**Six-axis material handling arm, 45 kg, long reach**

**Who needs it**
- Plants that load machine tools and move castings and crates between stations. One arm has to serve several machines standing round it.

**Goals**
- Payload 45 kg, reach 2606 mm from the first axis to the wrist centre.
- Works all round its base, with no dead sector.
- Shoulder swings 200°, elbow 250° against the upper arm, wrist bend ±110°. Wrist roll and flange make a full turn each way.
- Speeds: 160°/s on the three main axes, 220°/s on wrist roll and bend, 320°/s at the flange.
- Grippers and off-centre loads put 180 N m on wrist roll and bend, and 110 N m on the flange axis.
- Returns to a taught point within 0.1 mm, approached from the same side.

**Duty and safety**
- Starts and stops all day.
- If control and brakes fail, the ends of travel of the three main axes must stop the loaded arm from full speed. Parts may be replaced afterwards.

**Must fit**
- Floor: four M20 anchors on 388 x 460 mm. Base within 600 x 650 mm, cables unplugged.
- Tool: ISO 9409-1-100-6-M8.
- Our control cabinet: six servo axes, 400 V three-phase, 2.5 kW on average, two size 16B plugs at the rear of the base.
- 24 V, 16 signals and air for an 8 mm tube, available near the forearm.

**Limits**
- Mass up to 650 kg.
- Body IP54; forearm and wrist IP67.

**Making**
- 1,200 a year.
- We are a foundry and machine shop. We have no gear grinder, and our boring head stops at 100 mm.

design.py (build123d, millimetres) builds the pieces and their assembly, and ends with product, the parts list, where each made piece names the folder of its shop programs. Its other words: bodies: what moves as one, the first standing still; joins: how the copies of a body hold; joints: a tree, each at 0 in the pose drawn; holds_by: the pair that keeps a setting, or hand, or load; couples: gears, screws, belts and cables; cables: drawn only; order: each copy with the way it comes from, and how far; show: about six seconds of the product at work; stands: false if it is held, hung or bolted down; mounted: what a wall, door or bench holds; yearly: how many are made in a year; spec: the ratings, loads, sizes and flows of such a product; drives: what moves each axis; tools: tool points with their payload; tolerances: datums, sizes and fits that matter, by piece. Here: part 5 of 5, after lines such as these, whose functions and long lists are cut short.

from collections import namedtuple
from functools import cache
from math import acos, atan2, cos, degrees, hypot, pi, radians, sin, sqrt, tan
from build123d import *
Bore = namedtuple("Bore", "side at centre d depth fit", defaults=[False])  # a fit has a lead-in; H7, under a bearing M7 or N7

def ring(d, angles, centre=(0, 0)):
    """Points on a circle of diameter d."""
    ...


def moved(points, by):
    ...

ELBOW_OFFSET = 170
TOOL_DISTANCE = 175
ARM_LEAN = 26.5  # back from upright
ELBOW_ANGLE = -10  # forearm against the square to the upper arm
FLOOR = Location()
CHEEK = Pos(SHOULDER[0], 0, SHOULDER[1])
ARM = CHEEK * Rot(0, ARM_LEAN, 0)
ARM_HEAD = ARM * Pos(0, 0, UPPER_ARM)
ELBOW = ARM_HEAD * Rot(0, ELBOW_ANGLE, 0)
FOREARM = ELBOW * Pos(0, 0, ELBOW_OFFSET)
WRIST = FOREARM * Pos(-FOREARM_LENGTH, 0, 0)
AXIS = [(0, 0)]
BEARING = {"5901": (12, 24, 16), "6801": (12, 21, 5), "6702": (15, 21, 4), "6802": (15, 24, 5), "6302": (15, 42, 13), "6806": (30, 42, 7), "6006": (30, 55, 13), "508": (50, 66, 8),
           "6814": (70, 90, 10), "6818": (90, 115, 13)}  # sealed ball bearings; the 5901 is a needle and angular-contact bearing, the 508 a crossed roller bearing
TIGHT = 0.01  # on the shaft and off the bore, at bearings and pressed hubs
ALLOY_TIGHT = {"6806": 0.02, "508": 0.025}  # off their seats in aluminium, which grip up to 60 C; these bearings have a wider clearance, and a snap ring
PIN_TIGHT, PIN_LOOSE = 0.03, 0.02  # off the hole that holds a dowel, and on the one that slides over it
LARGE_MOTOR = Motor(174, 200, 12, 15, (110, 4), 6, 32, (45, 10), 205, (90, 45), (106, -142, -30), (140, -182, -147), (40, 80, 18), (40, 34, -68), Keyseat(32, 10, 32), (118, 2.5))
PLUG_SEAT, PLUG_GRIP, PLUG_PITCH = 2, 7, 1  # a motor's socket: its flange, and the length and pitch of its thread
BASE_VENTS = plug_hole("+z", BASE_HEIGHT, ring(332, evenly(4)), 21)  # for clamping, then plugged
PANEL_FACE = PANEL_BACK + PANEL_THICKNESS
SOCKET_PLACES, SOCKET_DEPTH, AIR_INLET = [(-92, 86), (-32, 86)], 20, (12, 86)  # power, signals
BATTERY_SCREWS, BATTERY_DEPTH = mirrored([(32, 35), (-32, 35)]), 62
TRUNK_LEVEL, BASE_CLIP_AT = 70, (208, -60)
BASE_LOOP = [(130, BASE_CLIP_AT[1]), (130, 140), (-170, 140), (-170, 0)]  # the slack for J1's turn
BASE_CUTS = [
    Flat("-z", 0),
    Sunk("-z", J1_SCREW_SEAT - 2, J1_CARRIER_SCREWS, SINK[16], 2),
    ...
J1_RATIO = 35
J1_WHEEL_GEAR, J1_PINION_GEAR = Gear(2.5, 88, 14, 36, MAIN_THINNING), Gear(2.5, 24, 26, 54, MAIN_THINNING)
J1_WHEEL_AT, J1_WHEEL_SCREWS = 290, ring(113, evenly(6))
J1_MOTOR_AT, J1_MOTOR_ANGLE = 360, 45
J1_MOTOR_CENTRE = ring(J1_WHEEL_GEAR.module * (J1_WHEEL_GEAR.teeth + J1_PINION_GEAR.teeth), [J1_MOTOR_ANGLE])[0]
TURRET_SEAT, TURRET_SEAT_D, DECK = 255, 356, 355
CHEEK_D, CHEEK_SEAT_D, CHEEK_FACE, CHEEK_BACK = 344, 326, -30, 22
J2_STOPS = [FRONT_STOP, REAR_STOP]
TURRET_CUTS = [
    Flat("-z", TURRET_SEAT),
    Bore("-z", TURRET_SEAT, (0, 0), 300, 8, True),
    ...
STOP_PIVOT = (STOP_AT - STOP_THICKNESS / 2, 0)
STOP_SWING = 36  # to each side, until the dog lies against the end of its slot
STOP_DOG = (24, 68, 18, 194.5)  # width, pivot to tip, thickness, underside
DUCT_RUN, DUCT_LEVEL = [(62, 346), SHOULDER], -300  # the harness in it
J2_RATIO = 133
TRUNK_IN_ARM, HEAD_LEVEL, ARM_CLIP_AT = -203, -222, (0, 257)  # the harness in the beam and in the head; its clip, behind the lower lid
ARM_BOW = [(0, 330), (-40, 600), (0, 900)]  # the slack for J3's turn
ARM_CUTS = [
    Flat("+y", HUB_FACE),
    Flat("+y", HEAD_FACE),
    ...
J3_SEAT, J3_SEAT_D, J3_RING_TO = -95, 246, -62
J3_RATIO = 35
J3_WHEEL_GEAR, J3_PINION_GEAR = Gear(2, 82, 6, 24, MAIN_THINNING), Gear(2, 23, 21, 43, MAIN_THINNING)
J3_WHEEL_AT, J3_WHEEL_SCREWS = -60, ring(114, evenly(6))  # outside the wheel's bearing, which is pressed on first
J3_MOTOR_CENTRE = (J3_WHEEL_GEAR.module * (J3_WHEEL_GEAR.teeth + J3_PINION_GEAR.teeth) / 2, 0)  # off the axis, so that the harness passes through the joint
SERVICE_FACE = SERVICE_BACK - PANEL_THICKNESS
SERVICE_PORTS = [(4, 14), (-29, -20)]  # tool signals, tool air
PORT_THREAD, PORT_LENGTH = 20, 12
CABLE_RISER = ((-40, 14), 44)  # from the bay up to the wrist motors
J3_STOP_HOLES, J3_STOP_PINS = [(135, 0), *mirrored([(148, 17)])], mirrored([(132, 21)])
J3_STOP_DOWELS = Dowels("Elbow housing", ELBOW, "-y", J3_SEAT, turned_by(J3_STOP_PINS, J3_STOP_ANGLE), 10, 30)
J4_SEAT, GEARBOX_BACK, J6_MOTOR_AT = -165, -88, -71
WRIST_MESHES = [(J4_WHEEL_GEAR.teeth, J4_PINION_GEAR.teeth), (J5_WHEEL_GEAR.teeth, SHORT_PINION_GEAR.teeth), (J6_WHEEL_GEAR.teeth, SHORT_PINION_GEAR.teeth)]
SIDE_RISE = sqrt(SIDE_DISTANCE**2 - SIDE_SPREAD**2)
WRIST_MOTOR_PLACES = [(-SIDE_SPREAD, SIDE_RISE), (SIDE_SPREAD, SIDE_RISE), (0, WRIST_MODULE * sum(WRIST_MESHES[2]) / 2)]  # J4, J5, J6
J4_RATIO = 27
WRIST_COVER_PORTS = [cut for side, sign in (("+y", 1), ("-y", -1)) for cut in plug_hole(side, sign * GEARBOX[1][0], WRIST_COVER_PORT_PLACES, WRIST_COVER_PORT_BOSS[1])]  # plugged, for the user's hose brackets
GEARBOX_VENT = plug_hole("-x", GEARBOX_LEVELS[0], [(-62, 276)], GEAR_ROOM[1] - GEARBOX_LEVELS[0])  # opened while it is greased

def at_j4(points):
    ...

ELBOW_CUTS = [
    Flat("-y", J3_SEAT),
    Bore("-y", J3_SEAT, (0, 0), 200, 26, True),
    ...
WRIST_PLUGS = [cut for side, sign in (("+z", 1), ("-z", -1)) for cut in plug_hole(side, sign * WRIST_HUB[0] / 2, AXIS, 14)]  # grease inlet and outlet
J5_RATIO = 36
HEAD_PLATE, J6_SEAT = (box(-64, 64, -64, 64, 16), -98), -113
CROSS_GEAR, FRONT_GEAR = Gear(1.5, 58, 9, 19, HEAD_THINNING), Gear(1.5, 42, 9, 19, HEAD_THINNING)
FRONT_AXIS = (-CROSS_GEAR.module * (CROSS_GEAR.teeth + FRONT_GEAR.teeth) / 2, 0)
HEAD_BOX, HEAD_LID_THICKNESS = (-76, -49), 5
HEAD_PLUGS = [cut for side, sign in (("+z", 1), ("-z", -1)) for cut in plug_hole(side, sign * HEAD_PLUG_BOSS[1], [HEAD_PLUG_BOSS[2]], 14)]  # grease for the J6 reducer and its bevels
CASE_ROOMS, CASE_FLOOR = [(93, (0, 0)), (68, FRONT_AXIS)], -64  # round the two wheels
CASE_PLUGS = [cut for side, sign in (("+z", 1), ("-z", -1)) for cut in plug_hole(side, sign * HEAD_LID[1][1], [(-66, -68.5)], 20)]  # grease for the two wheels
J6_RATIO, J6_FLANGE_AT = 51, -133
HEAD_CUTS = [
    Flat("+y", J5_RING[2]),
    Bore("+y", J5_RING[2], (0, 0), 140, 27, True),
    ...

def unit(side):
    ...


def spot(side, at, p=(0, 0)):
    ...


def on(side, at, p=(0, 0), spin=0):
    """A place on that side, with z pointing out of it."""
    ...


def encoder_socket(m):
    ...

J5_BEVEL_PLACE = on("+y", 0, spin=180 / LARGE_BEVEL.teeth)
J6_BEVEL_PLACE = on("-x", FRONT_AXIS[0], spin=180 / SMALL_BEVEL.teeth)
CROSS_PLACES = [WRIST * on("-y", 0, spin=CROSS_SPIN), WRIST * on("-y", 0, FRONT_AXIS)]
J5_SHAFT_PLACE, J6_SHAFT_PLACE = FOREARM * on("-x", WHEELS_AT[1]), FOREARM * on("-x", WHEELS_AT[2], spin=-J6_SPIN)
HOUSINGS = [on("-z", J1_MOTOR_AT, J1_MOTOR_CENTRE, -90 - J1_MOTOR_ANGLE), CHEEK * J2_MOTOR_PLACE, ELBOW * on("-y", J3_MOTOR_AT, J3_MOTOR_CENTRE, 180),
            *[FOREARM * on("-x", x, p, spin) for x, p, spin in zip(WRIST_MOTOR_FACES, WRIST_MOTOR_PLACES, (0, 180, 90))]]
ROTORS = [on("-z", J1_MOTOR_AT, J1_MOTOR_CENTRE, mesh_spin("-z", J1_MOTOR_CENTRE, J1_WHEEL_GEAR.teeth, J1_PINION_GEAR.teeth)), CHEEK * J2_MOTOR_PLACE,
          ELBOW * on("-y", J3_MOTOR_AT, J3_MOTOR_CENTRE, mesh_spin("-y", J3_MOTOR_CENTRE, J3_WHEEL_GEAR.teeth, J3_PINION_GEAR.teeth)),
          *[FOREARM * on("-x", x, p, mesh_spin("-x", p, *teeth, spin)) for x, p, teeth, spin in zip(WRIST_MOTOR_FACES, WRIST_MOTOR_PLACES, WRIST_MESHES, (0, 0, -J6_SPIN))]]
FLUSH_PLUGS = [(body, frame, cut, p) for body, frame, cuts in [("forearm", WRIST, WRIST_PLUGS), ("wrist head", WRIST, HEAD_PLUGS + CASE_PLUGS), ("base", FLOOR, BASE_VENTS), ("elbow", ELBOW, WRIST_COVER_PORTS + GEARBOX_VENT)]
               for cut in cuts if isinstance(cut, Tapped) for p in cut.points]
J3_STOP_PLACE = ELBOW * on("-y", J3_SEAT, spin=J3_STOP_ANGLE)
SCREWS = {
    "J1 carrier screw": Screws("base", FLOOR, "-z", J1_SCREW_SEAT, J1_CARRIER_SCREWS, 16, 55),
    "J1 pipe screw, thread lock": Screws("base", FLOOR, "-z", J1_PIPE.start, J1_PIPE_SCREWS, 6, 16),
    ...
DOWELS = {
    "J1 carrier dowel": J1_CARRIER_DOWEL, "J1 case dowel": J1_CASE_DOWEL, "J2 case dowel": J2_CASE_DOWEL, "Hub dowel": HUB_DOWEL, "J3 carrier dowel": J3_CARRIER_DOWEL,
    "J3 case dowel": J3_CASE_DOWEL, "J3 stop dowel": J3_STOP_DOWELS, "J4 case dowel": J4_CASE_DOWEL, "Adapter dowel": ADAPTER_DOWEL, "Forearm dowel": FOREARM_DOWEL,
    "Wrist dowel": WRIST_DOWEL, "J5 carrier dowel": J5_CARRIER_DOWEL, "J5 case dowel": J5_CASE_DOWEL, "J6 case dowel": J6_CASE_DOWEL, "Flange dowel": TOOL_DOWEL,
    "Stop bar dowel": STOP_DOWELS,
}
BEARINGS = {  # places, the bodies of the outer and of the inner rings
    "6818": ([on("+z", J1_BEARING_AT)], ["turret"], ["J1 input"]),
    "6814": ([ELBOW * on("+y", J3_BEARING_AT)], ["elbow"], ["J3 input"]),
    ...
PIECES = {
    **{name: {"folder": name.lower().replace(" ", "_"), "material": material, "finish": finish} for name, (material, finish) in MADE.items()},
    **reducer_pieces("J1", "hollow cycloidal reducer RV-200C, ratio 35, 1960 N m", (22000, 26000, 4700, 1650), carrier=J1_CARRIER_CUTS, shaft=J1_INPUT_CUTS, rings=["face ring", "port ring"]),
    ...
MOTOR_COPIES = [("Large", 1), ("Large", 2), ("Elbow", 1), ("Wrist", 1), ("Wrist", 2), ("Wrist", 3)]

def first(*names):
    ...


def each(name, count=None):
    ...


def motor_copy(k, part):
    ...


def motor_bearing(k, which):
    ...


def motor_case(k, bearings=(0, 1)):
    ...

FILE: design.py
def motor_plugs(k):
    return [f"{MOTOR_COPIES[k][0]} power plug-{MOTOR_COPIES[k][1]}", f"Encoder plug-{k + 1}"]


def motor_shaft(k):
    return [motor_copy(k, "rotor"), motor_copy(k, "key")]


def reducer_case(joint):
    return [f"{joint} reducer case-1", f"{joint} O-ring-1", *each(f"{joint} main bearing", 2)]


def reducer(joint):
    return [*reducer_case(joint), *first(f"{joint} reducer carrier", f"{joint} reducer input", *[name for name in (f"{joint} face ring", f"{joint} lid ring", f"{joint} port ring") if name in PIECES])]


def bearing(size, *which):
    return [f"Bearing {size} {part}-{k}" for k in which or (1,) for part in ("outer", "inner")]


# The wrist's axes are coupled: the J5 motor turns with J4 too, the J6 shaft with J5, the J6 motor with both.
BODIES = {
    "base": [*first("Base", "Panel gasket", "Connector panel", "Power socket", "Signal socket", "Battery box", "Earth washer", "Base clip", "J1 cable pipe", "J1 pipe bush", "J1 reducer carrier", "J1 face ring", "J1 port ring"),
             *first("Stop link", "Stop slide", "Stop keeper"), "Air port-2", "Port nut-3", "Outlet plug-1"],
    "turret": [*first("Turret", "J1 pipe seal", "J1 cable entry", "Stop bar", "Stop pin", "Turret motor cover", "Cable duct", "Duct clip", "Duct cover"), *reducer_case("J1"), *reducer_case("J2"), *motor_case(0), *motor_case(1),
               *each("Large plug", 2), *each("Small plug", 3), *each("Crush can", 2), *each("Crush cap", 2), *each("J2 buffer", 2)],
    "upper arm": [*first("Upper arm", "Lower arm lid", "Upper arm lid", "Lid plug", "Arm clip", "J2 reducer carrier", "J2 port ring", "J3 reducer carrier", "J3 face ring", "J3 port ring", "J3 cable pipe", "J3 pipe bush"),
                  *each("Small plug", 10)[8:]],
    "elbow": [*first("Elbow housing", "Elbow motor cover", "Wrist motor cover", "Service plate", "Tool socket", "Air port", "J3 stop", "J3 pipe seal", "J3 cable entry"), *each("Port nut", 2), *each("Small plug", 8)[3:],
              *first("Elbow gasket", "Service gasket", "Wrist cover seal", "Riser seal"), *each("J3 stop pad", 2),
              *reducer_case("J3"), *reducer_case("J4"), *motor_case(2), *motor_case(3), *motor_case(4, (1,)), *motor_case(5, ())],
    "forearm": [*first("Forearm", "Forearm adapter", "Adapter ring", "Shaft seal", "J4 reducer carrier", "J4 face ring", "Wrist body", "Cross sleeve", "Wrist spacer", "Wrist shim", "Wrist pilot ring"),
                *first("Wrist seal", "J5 reducer carrier", "J5 face ring"), *each("Pilot O-ring", 2), *each("Large snap ring", 2)],
    "wrist head": [*first("Wrist head", "J5 lid", "J5 lid ring", "Wrist gear case", "Gear case ring", "Cross seal", "Circlip", "Case snap ring", "Wrist gasket", "Wrist gear lid"), *reducer_case("J5"), *reducer_case("J6")],
    "flange": first("Tool flange", "J6 reducer carrier"),
    "stop dog": first("Stop dog"),
    "J1 input": first("J1 reducer input", "J1 centre gear"),
    "J1 rotor": [*motor_shaft(0), *first("J1 pinion", "J1 end washer")],
    "J2 rotor": [*motor_shaft(1), "J2 reducer input-1"],
    "J3 input": first("J3 reducer input", "J3 centre gear"),
    "J3 rotor": [*motor_shaft(2), *first("J3 pinion", "J3 end washer")],
    "J4 input": first("J4 reducer input", "J4 wheel"),
    "J4 rotor": [*motor_shaft(3), *first("J4 pinion", "Wrist end washer")],
    "J5 input": [*first("J5 reducer input", "J5 bevel gear", "J5 input key"), "Bevel shim-3"],
    "J5 shaft": first("J5 drive shaft", "J5 wheel", "J5 wheel key", "J5 bearing sleeve", "Seal race", "Snap ring", "Tube seal", "J5 coupling", "J5 bevel shaft", "Bevel seal", "Large bevel shim"),
    "J5 rotor with J4": [motor_bearing(4, 0)],
    "J5 rotor": [*motor_shaft(4), "Short pinion-1", "Wrist end washer-2"],
    "J6 input": [*first("J6 reducer input", "J6 bevel gear", "J6 input key"), "Small bevel shim-2"],
    "J6 front shaft": ["Cross bevel-2", "Cross key-2", "Front wheel-1", "Bevel shim-2", "Bearing spacer-2"],
    "J6 cross shaft": first("Cross bevel", "Cross key", "Cross wheel", "Bevel shim", "Bearing spacer"),
    "J6 shaft with J5": [],
    "J6 shaft": [*first("J6 drive shaft", "J6 wheel", "J6 wheel key", "J6 wheel spacer", "J6 bearing sleeve", "J6 coupling", "J6 bevel shaft", "Small bevel shim"), *each("Guide bush", 2)],
    "J6 rotor with J4": [motor_bearing(5, 0)],
    "J6 rotor with J5": [motor_bearing(5, 1)],
    "J6 rotor": [*motor_shaft(5), "Short pinion-2", "Wrist end washer-3"],
}
for name, screws in SCREWS.items():
    BODIES[screws.body] += each(name)
for name, pins in DOWELS.items():
    next(copies for copies in BODIES.values() if f"{pins.host}-1" in copies).extend(each(name))
for k, (body, *_) in enumerate(FLUSH_PLUGS):
    BODIES[body].append(f"Flush plug-{k + 1}")
for k, body in enumerate(["turret"] * 2 + ["elbow"] * 4):
    BODIES[body] += motor_plugs(k)
for size, (_, *sides) in BEARINGS.items():
    for part, owners in zip(("outer", "inner"), sides):
        for k, owner in enumerate(owners):
            BODIES[owner].append(f"Bearing {size} {part}-{k + 1}")


def point(frame, *p):
    return list((frame * Pos(*p)).position)


def way(frame, side):
    return list((frame * Pos(unit(side) if isinstance(side, str) else Vector(side).normalized())).position - frame.position)


def hinge(name, parent, frame, side, span=None, moves=None):
    return {"name": name, "type": "hinge", "on": parent, "moves": moves or name, "at": point(frame, 0, 0, 0), "axis": way(frame, side), **({"range": span} if span else {})}


def couple(follows, drive, ratio, a, b, **more):
    return {"follows": follows, "drive": drive, "ratio": ratio, "between": [a if a[-2] == "-" else a + "-1", b if b[-2] == "-" else b + "-1"], **more}


def reduction(follows, joint, ratio, output):
    return couple(follows, joint, ratio, f"{joint} reducer input", f"{joint} reducer {output}", unit=True)


def drive(joint, k, rated, peak, speed, **more):
    return {"joint": joint, "by": [motor_copy(k, "stator"), motor_copy(k, "rotor")], "rated": rated, "peak": peak, "speed": speed, "brake": True, **more}


def placed(at, d, zone=0.02):
    return {"at": list(at), "d": d, "position": zone}

def pilots(cuts, meshes=()):
    """The fitting bores that are too large for the boring head, which are milled round and gauged, and the motor seats whose place sets a mesh."""
    return [{"at": list(spot(c.side, c.at, c.centre) - unit(c.side) * (c.depth / 2)), "d": c.d, "size": "H7", **({"position": 0.06} if c.centre in meshes else {})}
            for c in cuts if isinstance(c, Bore) and c.fit and (c.d > 100 or c.centre in meshes)]


def put(copies, frame=FLOOR, side="+z", travel=60):
    return {"put": [copies] if isinstance(copies, str) else copies, "from": way(frame, side), "travel": travel}


def steer(copy, frame, *moves):
    """Its way out, as (side, length) pairs."""
    return {"put": [copy], "path": [[length * v for v in way(frame, side)] for side, length in moves]}


def start(copies):
    return {"put": [copies] if isinstance(copies, str) else copies}


def group(name, *steps):
    return {"group": name, "steps": list(steps)}


def tighten(name, travel=None):
    s = SCREWS[name]
    return put(each(name), s.frame, s.side, travel or s.length + 1)


def tighten_singly(name):
    return [{**tighten(name), "put": [copy]} for copy in each(name)]


def pin(name):
    pins = DOWELS[name]
    return put(each(name), pins.frame, pins.side, pins.length)


def plug_holes(cuts):
    return [put(f"Flush plug-{k + 1}", frame, cut.side, 12) for k, (_, frame, cut, _) in enumerate(FLUSH_PLUGS) if cut in cuts]


def j2_stop(k, screw):
    place = J2_STOPS[k - 1]
    return [put(f"Crush can-{k}", place), tighten(screw, 80), put(f"Crush cap-{k}", place, travel=20), put(f"J2 buffer-{k}", place, travel=20)]


def motor_group(k, pinion=None, washer=None):
    gear = [put(pinion, ROTORS[k]), put(washer, ROTORS[k], travel=20), tighten(f"J{k + 1} draw bolt, thread lock")] if pinion else []
    return group(f"J{k + 1} motor", start([*motor_case(k), motor_copy(k, "rotor")]), put(motor_copy(k, "key"), ROTORS[k], "+x", 12), *gear)


# Harness and grease have no steps of their own
ORDER = [
    start("Base-1"), pin("J1 carrier dowel"), *plug_holes(BASE_VENTS), put("Stop link-1"), put("Stop slide-1"), put("Stop keeper-1"), tighten("Stop keeper screw"),
    group("turret", start("Turret-1"), put("J1 pipe seal-1", FLOOR, "-z", 150), pin("J1 case dowel"), pin("J2 case dowel"), pin("Stop bar dowel"),
          group("J1 gearing", start(reducer("J1")), put("J1 centre gear-1"), tighten("J1 gear screw"), put(bearing("6818"))), put("@J1 gearing", FLOOR, "-z", 150), tighten("J1 case screw"),
          group("J1 stop", start("Stop bar-1"), put("Stop dog-1", FLOOR, "-x", 30), put("Stop pin-1", FLOOR, "-z", 55)), put("@J1 stop", FLOOR, "-x"), tighten("Stop bar screw")),
    put("@turret", travel=80), tighten("J1 carrier screw"), put("J1 cable pipe-1", FLOOR, "-z", 370), tighten("J1 pipe screw, thread lock"), put("J1 pipe bush-1", FLOOR, "-z", 20), put("Base clip-1", FLOOR, "-z", 150),
    steer("J1 cable entry-1", FLOOR, ("+z", 15), ("+x", 300)), tighten("J1 entry screw"),
    put(each("Large plug", 2), travel=15), put("Outlet plug-1", FLOOR, "+y", 15), put(each("Small plug", 3), FLOOR, "+y", 12),
    *j2_stop(1, "Front can screw, thread lock"), *j2_stop(2, "Rear can screw, thread lock"),
    put(reducer("J2"), FLOOR, "-y", 120), tighten("J2 case screw"),
    motor_group(1), steer("@J2 motor", FLOOR, ("+y", 50), ("+z", 330)), tighten("J2 motor screw"),
    motor_group(0, "J1 pinion-1", "J1 end washer-1"), put("@J1 motor", travel=400), tighten("J1 motor screw"),
    group("upper arm", start("Upper arm-1"), pin("Hub dowel"), pin("J3 carrier dowel"), put(each("Small plug", 10)[8:], FLOOR, "-y", 12)),
    put("@upper arm", FLOOR, "-y", 240), tighten("Large hub screw", 190), tighten("Hub screw", 190),
    group("elbow", start("Elbow housing-1"), pin("J3 case dowel"), pin("J3 stop dowel"), pin("J4 case dowel"), *plug_holes(GEARBOX_VENT),
          group("J3 gearing", start(reducer("J3")), group("J3 wheel", start("J3 centre gear-1"), put(bearing("6814"), ELBOW, "+y")), put("@J3 wheel", ELBOW, "+y"), tighten("J3 gear screw")),
          put("@J3 gearing", ELBOW, "-y", 130), tighten("J3 case screw"),
          put("J3 cable pipe-1", ELBOW, "-y", 170), tighten("J3 pipe screw"), put("J3 pipe bush-1", ELBOW, "-y", 20), put("J3 pipe seal-1", ELBOW, "+y", 80),
          group("J3 stop", start("J3 stop-1"), put("J3 stop pad-1", J3_STOP_PLACE, "-y", 10), put("J3 stop pad-2", J3_STOP_PLACE, "+y", 10)), put("@J3 stop", ELBOW, "-y"), tighten("J3 stop screw"),
          put(each("Small plug", 7)[5:], ELBOW, "+y", 12), put("Small plug-8", ELBOW, "-y", 12), put("J3 cable entry-1", ELBOW, "+y", 80), tighten("J3 entry screw"),
          motor_group(2, "J3 pinion-1", "J3 end washer-1"), put("@J3 motor", ELBOW, "+y", 210), tighten("J3 motor screw"),
          group("J4 gearing", start(reducer("J4")),
                group("J5 shaft", start("J5 drive shaft-1"), put("Seal race-1", FOREARM, "+x", 160), put(bearing("6806"), FOREARM, "+x"), put("J5 bearing sleeve-1", FOREARM, "+x"), put("J5 wheel key-1", J5_SHAFT_PLACE, "+x", 12)),
                put("@J5 shaft", FOREARM, "+x", 1000), put("Large snap ring-1", FOREARM, "+x"), put("J4 wheel-1", FOREARM, "+x"), tighten("J4 gear screw"), put("J5 wheel-1", FOREARM, "+x"),
                group("J6 shaft", start("J6 drive shaft-1"), put("Guide bush-1", FOREARM, "+x", 520), put("Guide bush-2", FOREARM, "-x", 80),
                      put(bearing("6702"), FOREARM, "+x", 90), put("J6 bearing sleeve-1", FOREARM, "+x", 90), put(bearing("6802"), FOREARM, "+x")),
                put("@J6 shaft", FOREARM, "+x", 1000), put("Snap ring-1", FOREARM, "+x", 35), put("J6 wheel spacer-1", FOREARM, "+x", 35), put("Tube seal-1", FOREARM, "+x", 30),
                put("J6 wheel key-1", J6_SHAFT_PLACE, "+x", 12), put("J6 wheel-1", FOREARM, "+x")),
          put("@J4 gearing", FOREARM, "-x", 80), tighten("J4 case screw"), put(each("Small plug", 5)[3:], FOREARM, "+x", 12),
          motor_group(5, "Short pinion-2", "Wrist end washer-3"), put("@J6 motor", FOREARM, "+x", 320), tighten("J6 motor screw"),
          motor_group(3, "J4 pinion-1", "Wrist end washer-1"), put("@J4 motor", FOREARM, "+x", 350),
          motor_group(4, "Short pinion-1", "Wrist end washer-2"), put("@J5 motor", FOREARM, "+x", 350), tighten("Side motor screw")),
    put("@elbow", FLOOR, "+y", 80), tighten("J3 carrier screw"),
    steer("Arm clip-1", ARM, ("+y", 10), ("-z", 70), ("-y", 150)),
    group("adapter", start("Forearm adapter-1"), pin("Adapter dowel"), pin("Forearm dowel"), put("Adapter ring-1", FOREARM, "-x", 12)),
    put("@adapter", FOREARM, "-x", 920), tighten("Adapter screw"), put("Shaft seal-1", FOREARM, "-x", 880),
    group("forearm", start("Forearm-1"), put(bearing("6806", 2), FOREARM, "-x", 80), put("Large snap ring-2", FOREARM, "-x", 80)), put("@forearm", FOREARM, "-x", 880), *tighten_singly("Forearm screw"),
    group("wrist", start("Wrist head-1"), pin("J5 case dowel"), pin("J6 case dowel"), *plug_holes(HEAD_PLUGS),
          group("front shaft", start("Cross bevel-2"), *[put(copies, WRIST, "-y") for copies in ("Bevel shim-2", bearing("6302", 3), "Bearing spacer-2", bearing("6302", 4))]), put("@front shaft", WRIST, "-y", 70),
          group("wrist body", start("Wrist body-1"), pin("Wrist dowel"), *plug_holes(WRIST_PLUGS),
                group("cross shaft", start("Cross bevel-1"), put("Bevel shim-1", WRIST, "-y"),
                      group("cross bearings", start("Cross sleeve-1"), *[put(copies, WRIST, "+y") for copies in (bearing("6302", 2), "Bearing spacer-1", bearing("6302", 1))]), put("@cross bearings", WRIST, "-y")),
                put("@cross shaft", WRIST, "+y", 140),
                group("bevel shafts", start("J5 bevel shaft-1"), put("Bevel seal-1", WRIST, "-x", 35), put("Large bevel shim-1", WRIST, "+x", 150),
                      put(bearing("6006", 1), WRIST, "+x", 150), put("Wrist spacer-1", WRIST, "+x", 140), put(bearing("6006", 2), WRIST, "+x"),
                      group("J6 pinion", start("J6 bevel shaft-1"), put("Small bevel shim-1", WRIST, "+x", 190), put(bearing("5901"), WRIST, "+x", 190)), put("@J6 pinion", WRIST, "-x", 200),
                      put(bearing("6801"), WRIST, "+x", 45), put("J6 coupling-1", WRIST, "+x", 40), put("J5 coupling-1", WRIST, "+x", 110)),
                put("@bevel shafts", WRIST, "+x", 140), put("Wrist shim-1", WRIST, "+x", 110),
                group("pilot", start("Wrist pilot ring-1"), put("Wrist seal-1", WRIST, "-x", 20), put("Pilot O-ring-1", WRIST, "-x", 10), put("Pilot O-ring-2", WRIST, "+x", 10)), put("@pilot", WRIST, "+x", 110)),
          put("@wrist body", WRIST, "+x", 180), pin("J5 carrier dowel"),
          group("J5 gearing", start(reducer("J5")), put("Bevel shim-3", WRIST, "-y", 30), put("J5 input key-1", WRIST * J5_BEVEL_PLACE, "+x", 10), put("J5 bevel gear-1", WRIST, "-y", 40)),
          put("@J5 gearing", WRIST, "+y", 80), tighten("J5 carrier screw", 120), tighten("J5 case screw"), put("J5 lid-1", WRIST, "+y", 20), tighten("J5 lid screw"),
          group("gear case", start("Wrist gear case-1"), put("Cross seal-1", WRIST, "-y", 30), put(bearing("508"), WRIST, "-y", 30), put("Case snap ring-1", WRIST, "-y", 30), put("Gear case ring-1", WRIST, "+y", 10), *plug_holes(CASE_PLUGS)),
          put("@gear case", WRIST, "-y", 40), tighten("Gear case screw, thread lock", 45), put("Circlip-1", WRIST, "-y", 30),
          put("Cross key-1", CROSS_PLACES[0], "+x", 6), put("Cross wheel-1", WRIST, "-y", 30), put("Cross key-2", CROSS_PLACES[1], "+x", 6), put("Front wheel-1", WRIST, "-y", 30),
          group("J6 gearing", start(reducer("J6")),
                group("J6 bevel", start("J6 bevel gear-1"), put("Small bevel shim-2", WRIST, "-x", 30), put("J6 input key-1", WRIST * J6_BEVEL_PLACE, "+x", 10)), put("@J6 bevel", WRIST, "+x", 30)),
          put("@J6 gearing", WRIST, "-x", 50), tighten("J6 case screw"),
          group("flange", start("Tool flange-1"), pin("Flange dowel")), put("@flange", WRIST, "-x", 20), tighten("Flange screw"),
          put("Wrist gasket-1", WRIST, "-y", 20), put("Wrist gear lid-1", WRIST, "-y", 20), tighten("Gear lid screw")),
    put("@wrist", FOREARM, "-x", 100), *tighten_singly("Wrist screw"),
    put("Cable duct-1", FLOOR, "-y", 30), tighten("Duct screw, thread lock"), put("Duct clip-1", FLOOR, "-y", 30), put("Riser seal-1", ELBOW, "+z", 10),
    # With all covers still off, the harness is drawn in from the motors toward the base, crimped contacts first, and gripped; the contacts then click into the base's sockets.
    *[put(plug, HOUSINGS[k], "+x", 10) for k in (0, 2) for plug in motor_plugs(k)], steer("Large power plug-2", FLOOR, ("-z", 40), ("+x", 125), ("+z", 400)), put("Encoder plug-2", FLOOR, "-z", 10),
    *[steer(plug, HOUSINGS[k], ("+x", PLUG_GRIP + 0.1), ("-z", 150)) for k in (3, 4, 5) for plug in motor_plugs(k)],
    put("Wrist cover seal-1", FOREARM, "+x", 200), group("wrist cover", start("Wrist motor cover-1"), *plug_holes(WRIST_COVER_PORTS)), put("@wrist cover", FOREARM, "+x", 300), tighten("Motor cover screw"),
    group("service plate", start("Service plate-1"), put(first("Tool socket", "Air port"), ELBOW, "-x", 20), put(each("Port nut", 2), ELBOW, "+x", 15)),
    put("Service gasket-1", ELBOW, "-x", 30), put("@service plate", ELBOW, "-x", 30), tighten("Service plate screw, thread lock"),
    put("Elbow gasket-1", ELBOW, "+y", 140), put("Elbow motor cover-1", ELBOW, "+y", 140), tighten("Elbow cover screw"),
    put(first("Lower arm lid", "Upper arm lid"), ARM, "-y", 20), tighten("Arm lid screw, thread lock"), put("Lid plug-1", ARM, "-y", 10),
    put("Duct cover-1", FLOOR, "-y", 50), tighten("Duct cover screw"), tighten("Duct post screw"), put("Turret motor cover-1", FLOOR, "+y", 260), tighten("Turret cover screw"),
    group("panel", start("Connector panel-1"), put(first("Power socket", "Signal socket", "Battery box"), FLOOR, "+x", 70), tighten("Socket screw"),
          put("Air port-2", FLOOR, "+x", 20), put("Port nut-3", FLOOR, "-x", 15)),
    put("Panel gasket-1", FLOOR, "+x", 10), put("@panel", FLOOR, "+x", 70), tighten("Panel screw, thread lock"), put("Earth washer-1", FLOOR, "+x", 10), tighten("Earth screw"),
]

# The outer rings of the 6818, 6814 and 6702, and the inner rings of the 508 and of the 6806 in the forearm's nose, slide on their seats.
PRESSED = [
    ("Bearing 6818 inner-1", "J1 centre gear-1"), ("Bearing 6814 inner-1", "J3 centre gear-1"), ("J1 pipe bush-1", "J1 cable pipe-1"), ("J3 pipe bush-1", "J3 cable pipe-1"),
    ("J1 pipe seal-1", "Turret-1"), ("J3 pipe seal-1", "Elbow housing-1"), ("Shaft seal-1", "Forearm adapter-1"), ("Cross seal-1", "Wrist gear case-1"), ("Stop pin-1", "Stop bar-1"),
    *zip(each("Crush cap", 2), each("Crush can", 2)),
    ("Tube seal-1", "J5 drive shaft-1"), ("Wrist seal-1", "Wrist pilot ring-1"), ("Bevel seal-1", "J5 bevel shaft-1"),
    ("Bearing 6806 outer-1", "J4 reducer carrier-1"), ("Bearing 6806 outer-2", "Forearm-1"), *[(copy, "J5 drive shaft-1") for copy in first("Bearing 6806 inner", "J5 wheel", "Seal race", "Bearing 6802 outer")],
    *[(copy, "J6 drive shaft-1") for copy in (*first("Bearing 6702 inner", "Bearing 6802 inner", "J6 wheel spacer", "J6 wheel"), *each("Guide bush", 2))],
    *[(f"Bearing 6006 {part}-{k}", seat) for k in (1, 2) for part, seat in (("outer", "Wrist body-1"), ("inner", "J5 bevel shaft-1"))],
    ("Bearing 5901 outer-1", "J5 bevel shaft-1"), ("Bearing 6801 outer-1", "J5 bevel shaft-1"), ("Bearing 6801 inner-1", "J6 bevel shaft-1"),
    ("J5 coupling-1", "J5 bevel shaft-1"), ("J6 coupling-1", "J6 bevel shaft-1"), ("J5 bevel gear-1", "J5 reducer input-1"), ("J6 bevel gear-1", "J6 reducer input-1"),
    ("Cross sleeve-1", "Wrist body-1"), ("Bearing 508 outer-1", "Wrist gear case-1"), ("Cross wheel-1", "Cross bevel-1"), ("Front wheel-1", "Cross bevel-2"),
    *[(f"Bearing 6302 outer-{k + 1}", seat) for k, seat in enumerate(["Cross sleeve-1"] * 2 + ["Wrist head-1"] * 2)], *[(f"Bearing 6302 inner-{k + 1}", f"Cross bevel-{k // 2 + 1}") for k in range(4)],
    *[(copy, f"{pins.host}-1") for name, pins in DOWELS.items() for copy in each(name)],
]
GLUED = [*[(pad, "J3 stop-1") for pad in each("J3 stop pad", 2)], *[(seal, "Elbow housing-1") for seal in first("Wrist cover seal", "Riser seal")]]

# ---------------------------------------------------------------- harness
# The breaker, fuses, amplifiers, brake relays and stop circuit are in the controller's cabinet. At a stop the amplifiers brake the axes and are then cut,
# and all brakes drop; if power fails, the brakes drop at once and relays short the windings.
# The protective conductor ends on the base's earth screw; each motor's cable has its own earth core.
# Rails: motor phases 400 V AC, 40 A peak, and brakes 90 V DC, 2.6 A, at the power socket; encoders 5 V DC, 1.8 A, and
#        tool 24 V DC, 1 A, at the signal socket; encoder memory 6 V DC, under 1 mA, from the battery box; tool air 5 bar.
# J1, J2 motor and brake: amplifiers 1 and 2 (40 A peak), brake relay; cables of 4 x 4 + 2 x 0.75 mm2, 12 thick.
# J3 motor and brake: amplifier 3 (24 A peak), brake relay; cable of 4 x 2.5 + 2 x 0.5 mm2, 10 thick.
# J4, J5, J6 motor and brake: amplifiers 4 to 6 (10 A peak), brake relay; cables of 4 x 1 + 2 x 0.5 mm2, 8 thick.
# J1 to J6 encoder: serial inputs 1 to 6, with 5 V and the battery's 6 V; cables of 3 screened pairs, 6 thick.
# Tool socket: 8 inputs, 8 outputs and 24 V of the controller's I/O board; one cable of 24 cores, 7 thick.
# Two clips and two entries grip the harness; the ring in the duct only guides it. It is rated for a twist of 180 degrees a metre and is laid untwisted at mid-travel,
# with a loop in the base and a bow in the upper arm: J1 twists it by 172 a metre, J2 by 113, J3 by 135. It is drawn stiff on each link
# The arm and the duct hold only unbroken cables, and the turret's motor cover is a guard: the motors and their plugs are sealed themselves.
Lead = namedtuple("Lead", "d start slot stations rise body frame corners finish", defaults=["black rubber"])
TRUNK = [  # body, frame, corner, radius: through the J1 pipe, the duct, the upper arm and the J3 pipe
    ("base", FLOOR, (BASE_CLIP_AT[0] + 17, BASE_CLIP_AT[1], TRUNK_LEVEL), 0), *[("base", FLOOR, (*p, TRUNK_LEVEL), 62) for p in BASE_LOOP + AXIS],
    ("turret", FLOOR, (0, 0, 429), 50), ("turret", FLOOR, spot("y", DUCT_LEVEL, DUCT_RUN[0]), 45), ("turret", CHEEK, (0, DUCT_LEVEL, 0), 45), ("upper arm", ARM, (0, TRUNK_IN_ARM, 0), 45),
    *[("upper arm", ARM, (x, TRUNK_IN_ARM, z), 200) for x, z in ARM_BOW], ("upper arm", ARM, (0, HEAD_LEVEL, 1030), 200),
    ("upper arm", ARM_HEAD, (0, HEAD_LEVEL, 0), 48), ("elbow", ELBOW, (0, 42, 0), 38), ("elbow", ELBOW, (*CABLE_RISER[0], 85), 60), ("elbow", ELBOW, (*CABLE_RISER[0], 135), 0)]
TO_TURRET, TO_ELBOW, TO_WRIST = 12, 30, 34  # where a cable leaves the trunk
SOCKET_BACK, PORT_BACK = PANEL_FACE - SOCKET_DEPTH, PANEL_FACE - PORT_LENGTH
POWER_PINS = [(SOCKET_BACK, *p) for p in moved([(u, v) for v in (17, 0, -17) for u in (-8, 8)], SOCKET_PLACES[0])]
SIGNAL_PINS = [(SOCKET_BACK, *p) for p in moved([(u, v) for v in (18, 6, -6, -18) for u in (-8, 8)], SOCKET_PLACES[1])]
PORT_END = SERVICE_FACE + PORT_LENGTH
SIDE_LEVEL = ELBOW_OFFSET + SIDE_RISE
J1_ENCODER_AT, J2_ENCODER_AT = [face - encoder_socket(LARGE_MOTOR)[1] for face in (J1_MOTOR_AT, CHEEK_BACK)]
LEADS = [  # slot: radius and angle in the bundle
    Lead(12, POWER_PINS[2], (21, 90), TO_TURRET, 64, "turret", FLOOR, [(-20, 127, 428), (11.4, 158.4, 428)]),
    Lead(12, POWER_PINS[0], (21, 150), TO_TURRET, 40, "turret", FLOOR, [(-22, 98, 404), (-150, 98, 404), (-150, 98, 444)]),
    Lead(10, POWER_PINS[3], (0, 0), TO_ELBOW, 25, "elbow", ELBOW, [(27, 62, 0), (27, 80, 0)]),
    Lead(8, POWER_PINS[1], (10, 240), TO_WRIST, 26, "elbow", ELBOW, [(-22, -39, SIDE_LEVEL), (9, -39, SIDE_LEVEL)]),
    Lead(8, POWER_PINS[4], (10, 300), TO_WRIST, 26, "elbow", ELBOW, [(-22, 39, SIDE_LEVEL), (9, 39, SIDE_LEVEL)]),
    Lead(8, POWER_PINS[5], (10, 0), TO_WRIST, 52, "elbow", ELBOW, [(0, 0, 190), (26, 0, 190)]),
    Lead(6, SIGNAL_PINS[4], (20, 60), TO_TURRET, 82, "turret", FLOOR, [(-12, 70, 452), (-20, 128, 475), (26, 172, J1_ENCODER_AT), (57.3, 140.7, J1_ENCODER_AT)]),
    Lead(6, SIGNAL_PINS[0], (20, 120), TO_TURRET, 24, "turret", FLOOR, [(-20, 113, 398), (-100, 113, 398), (-150, 150, 398), (-150, 165, 471.5), (-150, J2_ENCODER_AT, 471.5), (-150, J2_ENCODER_AT, 506)]),
    Lead(6, SIGNAL_PINS[2], (10, 60), TO_ELBOW, 30, "elbow", ELBOW, [(-4, 80, -28), (0, 159, -10), (32, 159, 0), (46, 159, 0)]),
    Lead(6, SIGNAL_PINS[3], (16.5, 210), TO_WRIST, 26, "elbow", ELBOW, [(55, -47, 156), (55, -47, SIDE_LEVEL - 10)]),
    Lead(6, SIGNAL_PINS[5], (16.5, 270), TO_WRIST, 26, "elbow", ELBOW, [(55, 47, 156), (55, 47, SIDE_LEVEL - 10)]),
    Lead(6, SIGNAL_PINS[7], (16.5, 330), TO_WRIST, 26, "elbow", ELBOW, [(72, 0, 156), (72, 0, 192)]),
    Lead(7, SIGNAL_PINS[6], (10, 120), TO_ELBOW, 40, "elbow", ELBOW, [(-70, 32, 14), (-108, *SERVICE_PORTS[0]), (PORT_END, *SERVICE_PORTS[0])]),
    Lead(8, (PORT_BACK, *AIR_INLET), (10, 180), TO_ELBOW, 56, "elbow", ELBOW, [(-112, 46, SERVICE_PORTS[1][1]), (-112, *SERVICE_PORTS[1]), (PORT_END, *SERVICE_PORTS[1])], "blue plastic"),
]
BATTERY_LEAD = [(PANEL_FACE - BATTERY_DEPTH, 50, 104), (238, 50, 104), (238, SIGNAL_PINS[1][1], 104), SIGNAL_PINS[1]]
BEND = 3.3  # least radius, in diameters


def stations(corners):
    """(body, point, direction) at the ends of a run and of each of its bends."""
    legs = [(b[1] - a[1]).normalized() for a, b in zip(corners, corners[1:])]
    bends = [(body, p + leg * (sign * r * tan(radians(a.get_angle(b)) / 2)), leg) for (body, p, r), a, b in zip(corners[1:], legs, legs[1:]) for sign, leg in ((-1, a), (1, b))]
    return [(*corners[0][:2], legs[0]), *bends, (*corners[-1][:2], legs[-1])]


def cable(d, finish, through):
    return {"d": d, "finish": finish, "through": [[body, list(p), list(toward)] for body, p, toward in through]}


def laid(lead):
    """From its socket, along its slot of the trunk, to its plug."""
    trunk = stations([(body, Vector(point(frame, *p)), r) for body, frame, p, r in TRUNK])[:lead.stations]
    (x, y), = ring(2 * lead.slot[0], [lead.slot[1]])
    offset, through = Vector(0, -y, -x), [("base", Vector(lead.start), unit("-x"))]
    for (_, _, a), (body, p, b) in zip([trunk[0], *trunk], trunk):
        offset -= (a + b) * (offset.dot(b) / (1 + a.dot(b)))
        through.append((body, p + offset, b))
    _, p, toward = through[-1]
    corners = [p, p + toward * lead.rise, *[Vector(point(lead.frame, *q)) for q in lead.corners]]
    return cable(lead.d, lead.finish, through + stations([(lead.body, q, BEND * lead.d) for q in corners])[2:])


CABLES = [*map(laid, LEADS), cable(4, "black rubber", stations([("base", Vector(p), 20) for p in BATTERY_LEAD]))]
J4_STAGE, J5_STAGE, J6_STAGE = [-wheel / pinion for wheel, pinion in WRIST_MESHES]

product = {
    "name": "Six-axis industrial robot arm for material handling, 45 kg",
    "yearly": 1200,
    "pieces": PIECES,
    "bodies": BODIES,
    "joins": [*[[a, b, "press"] for a, b in PRESSED], *[[a, b, "glue"] for a, b in GLUED], ["Lid plug-1", "Upper arm lid-1", "snap"]],

    "joints": [
        hinge("J1", "base", Pos(0, 0, TURRET_SEAT - 45), "+z", [-180, 180], "turret"),
        hinge("J2", "turret", CHEEK * Pos(0, -60, 0), "-y", [-90 + ARM_LEAN, 135 + ARM_LEAN], "upper arm"),
        # Here it is the 280 that the elbow has against the upper arm, with a stop 1.5 beyond each end
        hinge("J3", "upper arm", ELBOW * Pos(0, -110, 0), "+y", [-80 - ELBOW_ANGLE, 200 - ELBOW_ANGLE], "elbow"),
        hinge("J4", "elbow", FOREARM * Pos(-190, 0, 0), "+x", [-400, 400], "forearm"),
        hinge("J5", "forearm", WRIST * Pos(0, 80, 0), "+y", [-125, 125], "wrist head"),
        hinge("J6", "wrist head", WRIST * Pos(J6_FLANGE_AT, 0, 0), "-x", [-400, 400], "flange"),
        {**hinge("stop dog", "turret", on("+z", STOP_DOG[3] + 6, STOP_PIVOT), "+z", [-STOP_SWING, STOP_SWING]), "holds_by": "load"},  # the slide's tooth swings it aside, so that J1 makes a whole turn
        hinge("J1 input", "turret", on("+z", J1_WHEEL_AT), "+z"),
        hinge("J1 rotor", "turret", ROTORS[0], "-z"),
        hinge("J2 rotor", "turret", ROTORS[1], "+z"),
        hinge("J3 input", "elbow", ELBOW * on("+y", J3_WHEEL_AT), "+z"),
        hinge("J3 rotor", "elbow", ROTORS[2], "-z"),
        hinge("J4 input", "elbow", FOREARM * Pos(J4_SEAT, 0, 0), "+x"),
        hinge("J4 rotor", "elbow", ROTORS[3], "-z"),
        hinge("J5 input", "forearm", WRIST * on("+y", 74), "+z"),
        hinge("J5 shaft", "forearm", WRIST * on("+x", 80), "+z"),
        hinge("J5 rotor with J4", "elbow", ROTORS[4], "-z"),
        hinge("J5 rotor", "J5 rotor with J4", ROTORS[4], "-z"),
        hinge("J6 input", "wrist head", WRIST * on("-x", J6_SEAT), "+z"),
        hinge("J6 front shaft", "wrist head", CROSS_PLACES[1] * Pos(0, 0, 36), "+z"),
        hinge("J6 cross shaft", "wrist head", CROSS_PLACES[0] * Pos(0, 0, 54), "+z"),
        hinge("J6 shaft with J5", "forearm", WRIST * on("+x", 23), "+z"),
        hinge("J6 shaft", "J6 shaft with J5", WRIST * on("+x", 23), "+z"),
        hinge("J6 rotor with J4", "elbow", ROTORS[5], "-z"),
        hinge("J6 rotor with J5", "J6 rotor with J4", ROTORS[5], "-z"),
        hinge("J6 rotor", "J6 rotor with J5", ROTORS[5], "-z"),
    ],
    "couples": [
        reduction("J1 input", "J1", -J1_RATIO, "case"),
        couple("J1 rotor", "J1 input", -J1_WHEEL_GEAR.teeth / J1_PINION_GEAR.teeth, "J1 pinion", "J1 centre gear"),
        reduction("J2 rotor", "J2", J2_RATIO, "carrier"),
        reduction("J3 input", "J3", -J3_RATIO, "case"),
        couple("J3 rotor", "J3 input", -J3_WHEEL_GEAR.teeth / J3_PINION_GEAR.teeth, "J3 pinion", "J3 centre gear"),
        reduction("J4 input", "J4", J4_RATIO, "carrier"),
        couple("J4 rotor", "J4 input", J4_STAGE, "J4 pinion", "J4 wheel"),
        reduction("J5 input", "J5", J5_RATIO, "case"),
        couple("J5 shaft", "J5 input", -1, "J5 bevel shaft", "J5 bevel gear"),
        couple("J5 rotor with J4", "J4", J5_STAGE, "Short pinion", "J5 wheel"),
        couple("J5 rotor", "J5 shaft", J5_STAGE, "Short pinion", "J5 wheel"),
        reduction("J6 input", "J6", J6_RATIO, "carrier"),
        couple("J6 front shaft", "J6 input", -1, "Cross bevel-2", "J6 bevel gear"),
        couple("J6 cross shaft", "J6 front shaft", -FRONT_GEAR.teeth / CROSS_GEAR.teeth, "Cross wheel", "Front wheel"),
        couple("J6 shaft with J5", "J5", 1, "J6 bevel shaft", "Cross bevel"),
        couple("J6 shaft", "J6 cross shaft", -1, "J6 bevel shaft", "Cross bevel"),
        couple("J6 rotor with J4", "J4", J6_STAGE, "Short pinion-2", "J6 wheel"),
        couple("J6 rotor with J5", "J6 shaft with J5", J6_STAGE, "Short pinion-2", "J6 wheel"),
        couple("J6 rotor", "J6 shaft", J6_STAGE, "Short pinion-2", "J6 wheel"),
    ],
    "drives": [  # motor torque x ratio x 0.85, on J1 and J3 the reducer's lower rating; ratios 128, 133, 125, 99, 101.5 and 70.5
        # The amplifiers hold J1 to J3 to 70% of their full peaks, 4900, 8470 and 2940, for the J4 bearings and the upper arm's stop lug
        drive("J1", 0, 1960, 3430, 180),
        drive("J2", 1, 3390, 5930, 180),
        drive("J3", 2, 1180, 2060, 180),
        drive("J4", 3, 290, 720, 250),
        drive("J5", 4, 290, 720, 250, **{"with": "J4"}),
        drive("J6", 5, 200, 500, 360, **{"with": "J5"}),  # its motor turns with J4 too
    ],
    "tools": [{"on": "Tool flange-1", "at": point(WRIST, -TOOL_DISTANCE, 0, 0), "payload_kg": 45}],
    "cables": CABLES,
    "order": ORDER,
    "show": [
        {"move": {"J1": 40, "J2": 55, "J3": -10, "J5": -35}, "seconds": 1.4},
        {"move": {"J2": 75, "J3": -12, "J5": -20, "J6": 90}, "seconds": 0.8},
        {"move": {"J2": 30, "J3": 5, "J5": -70}, "seconds": 1.1},
        {"move": {"J1": -100, "J2": 55, "J3": 20, "J4": 180, "J5": 70, "J6": -180}, "seconds": 1.8},
        {"move": {"J1": 0, "J2": 0, "J3": 0, "J4": 0, "J5": 0, "J6": 0}, "seconds": 1.4},
    ],
    "tolerances": {  # the stop's two round pins go in together, the gear case fits two bearings at once, and the motors' seats set the meshes
        **{name: {"features": pilots(cuts)} for name, cuts in (("Base", BASE_CUTS), ("Upper arm", ARM_CUTS))},
        "Turret": {"features": pilots(TURRET_CUTS, [J1_MOTOR_CENTRE])},
        "J3 stop": {"features": [placed(spot("z", 5, p), J3_STOP_DOWELS.d + PIN_LOOSE) for p in J3_STOP_PINS]},
        "Elbow housing": {"features": pilots(ELBOW_CUTS, [J3_MOTOR_CENTRE, *at_j4(WRIST_MOTOR_PLACES)])
                          + [placed(spot("y", J3_SEAT + 5, p), J3_STOP_DOWELS.d - PIN_TIGHT, 0.03) for p in J3_STOP_DOWELS.points]},
        "Wrist head": {"features": pilots(HEAD_CUTS) + [placed(spot("y", HEAD_BOX[1] + 5, FRONT_AXIS), BEARING["6302"][1] - TIGHT, 0.025)]},
        "Wrist gear case": {"features": [placed(spot("y", CASE_FLOOR + 5, p), d) for p, d in ((FRONT_AXIS, BEARING["6302"][1]), ((0, 0), BEARING["508"][1] - ALLOY_TIGHT["508"]))]},
        "together": [["Turret", "Stop bar"]],  # their dowel holes are finished in line, from behind the lug
    },
    "stands": False,
    "mounted": ["Base-1"],
    "spec": {"grams": 570000, "volts": 400, "watts": 2500, "ip": 54, "mates": [["Tool flange-1", "PCD 100"]]},
}
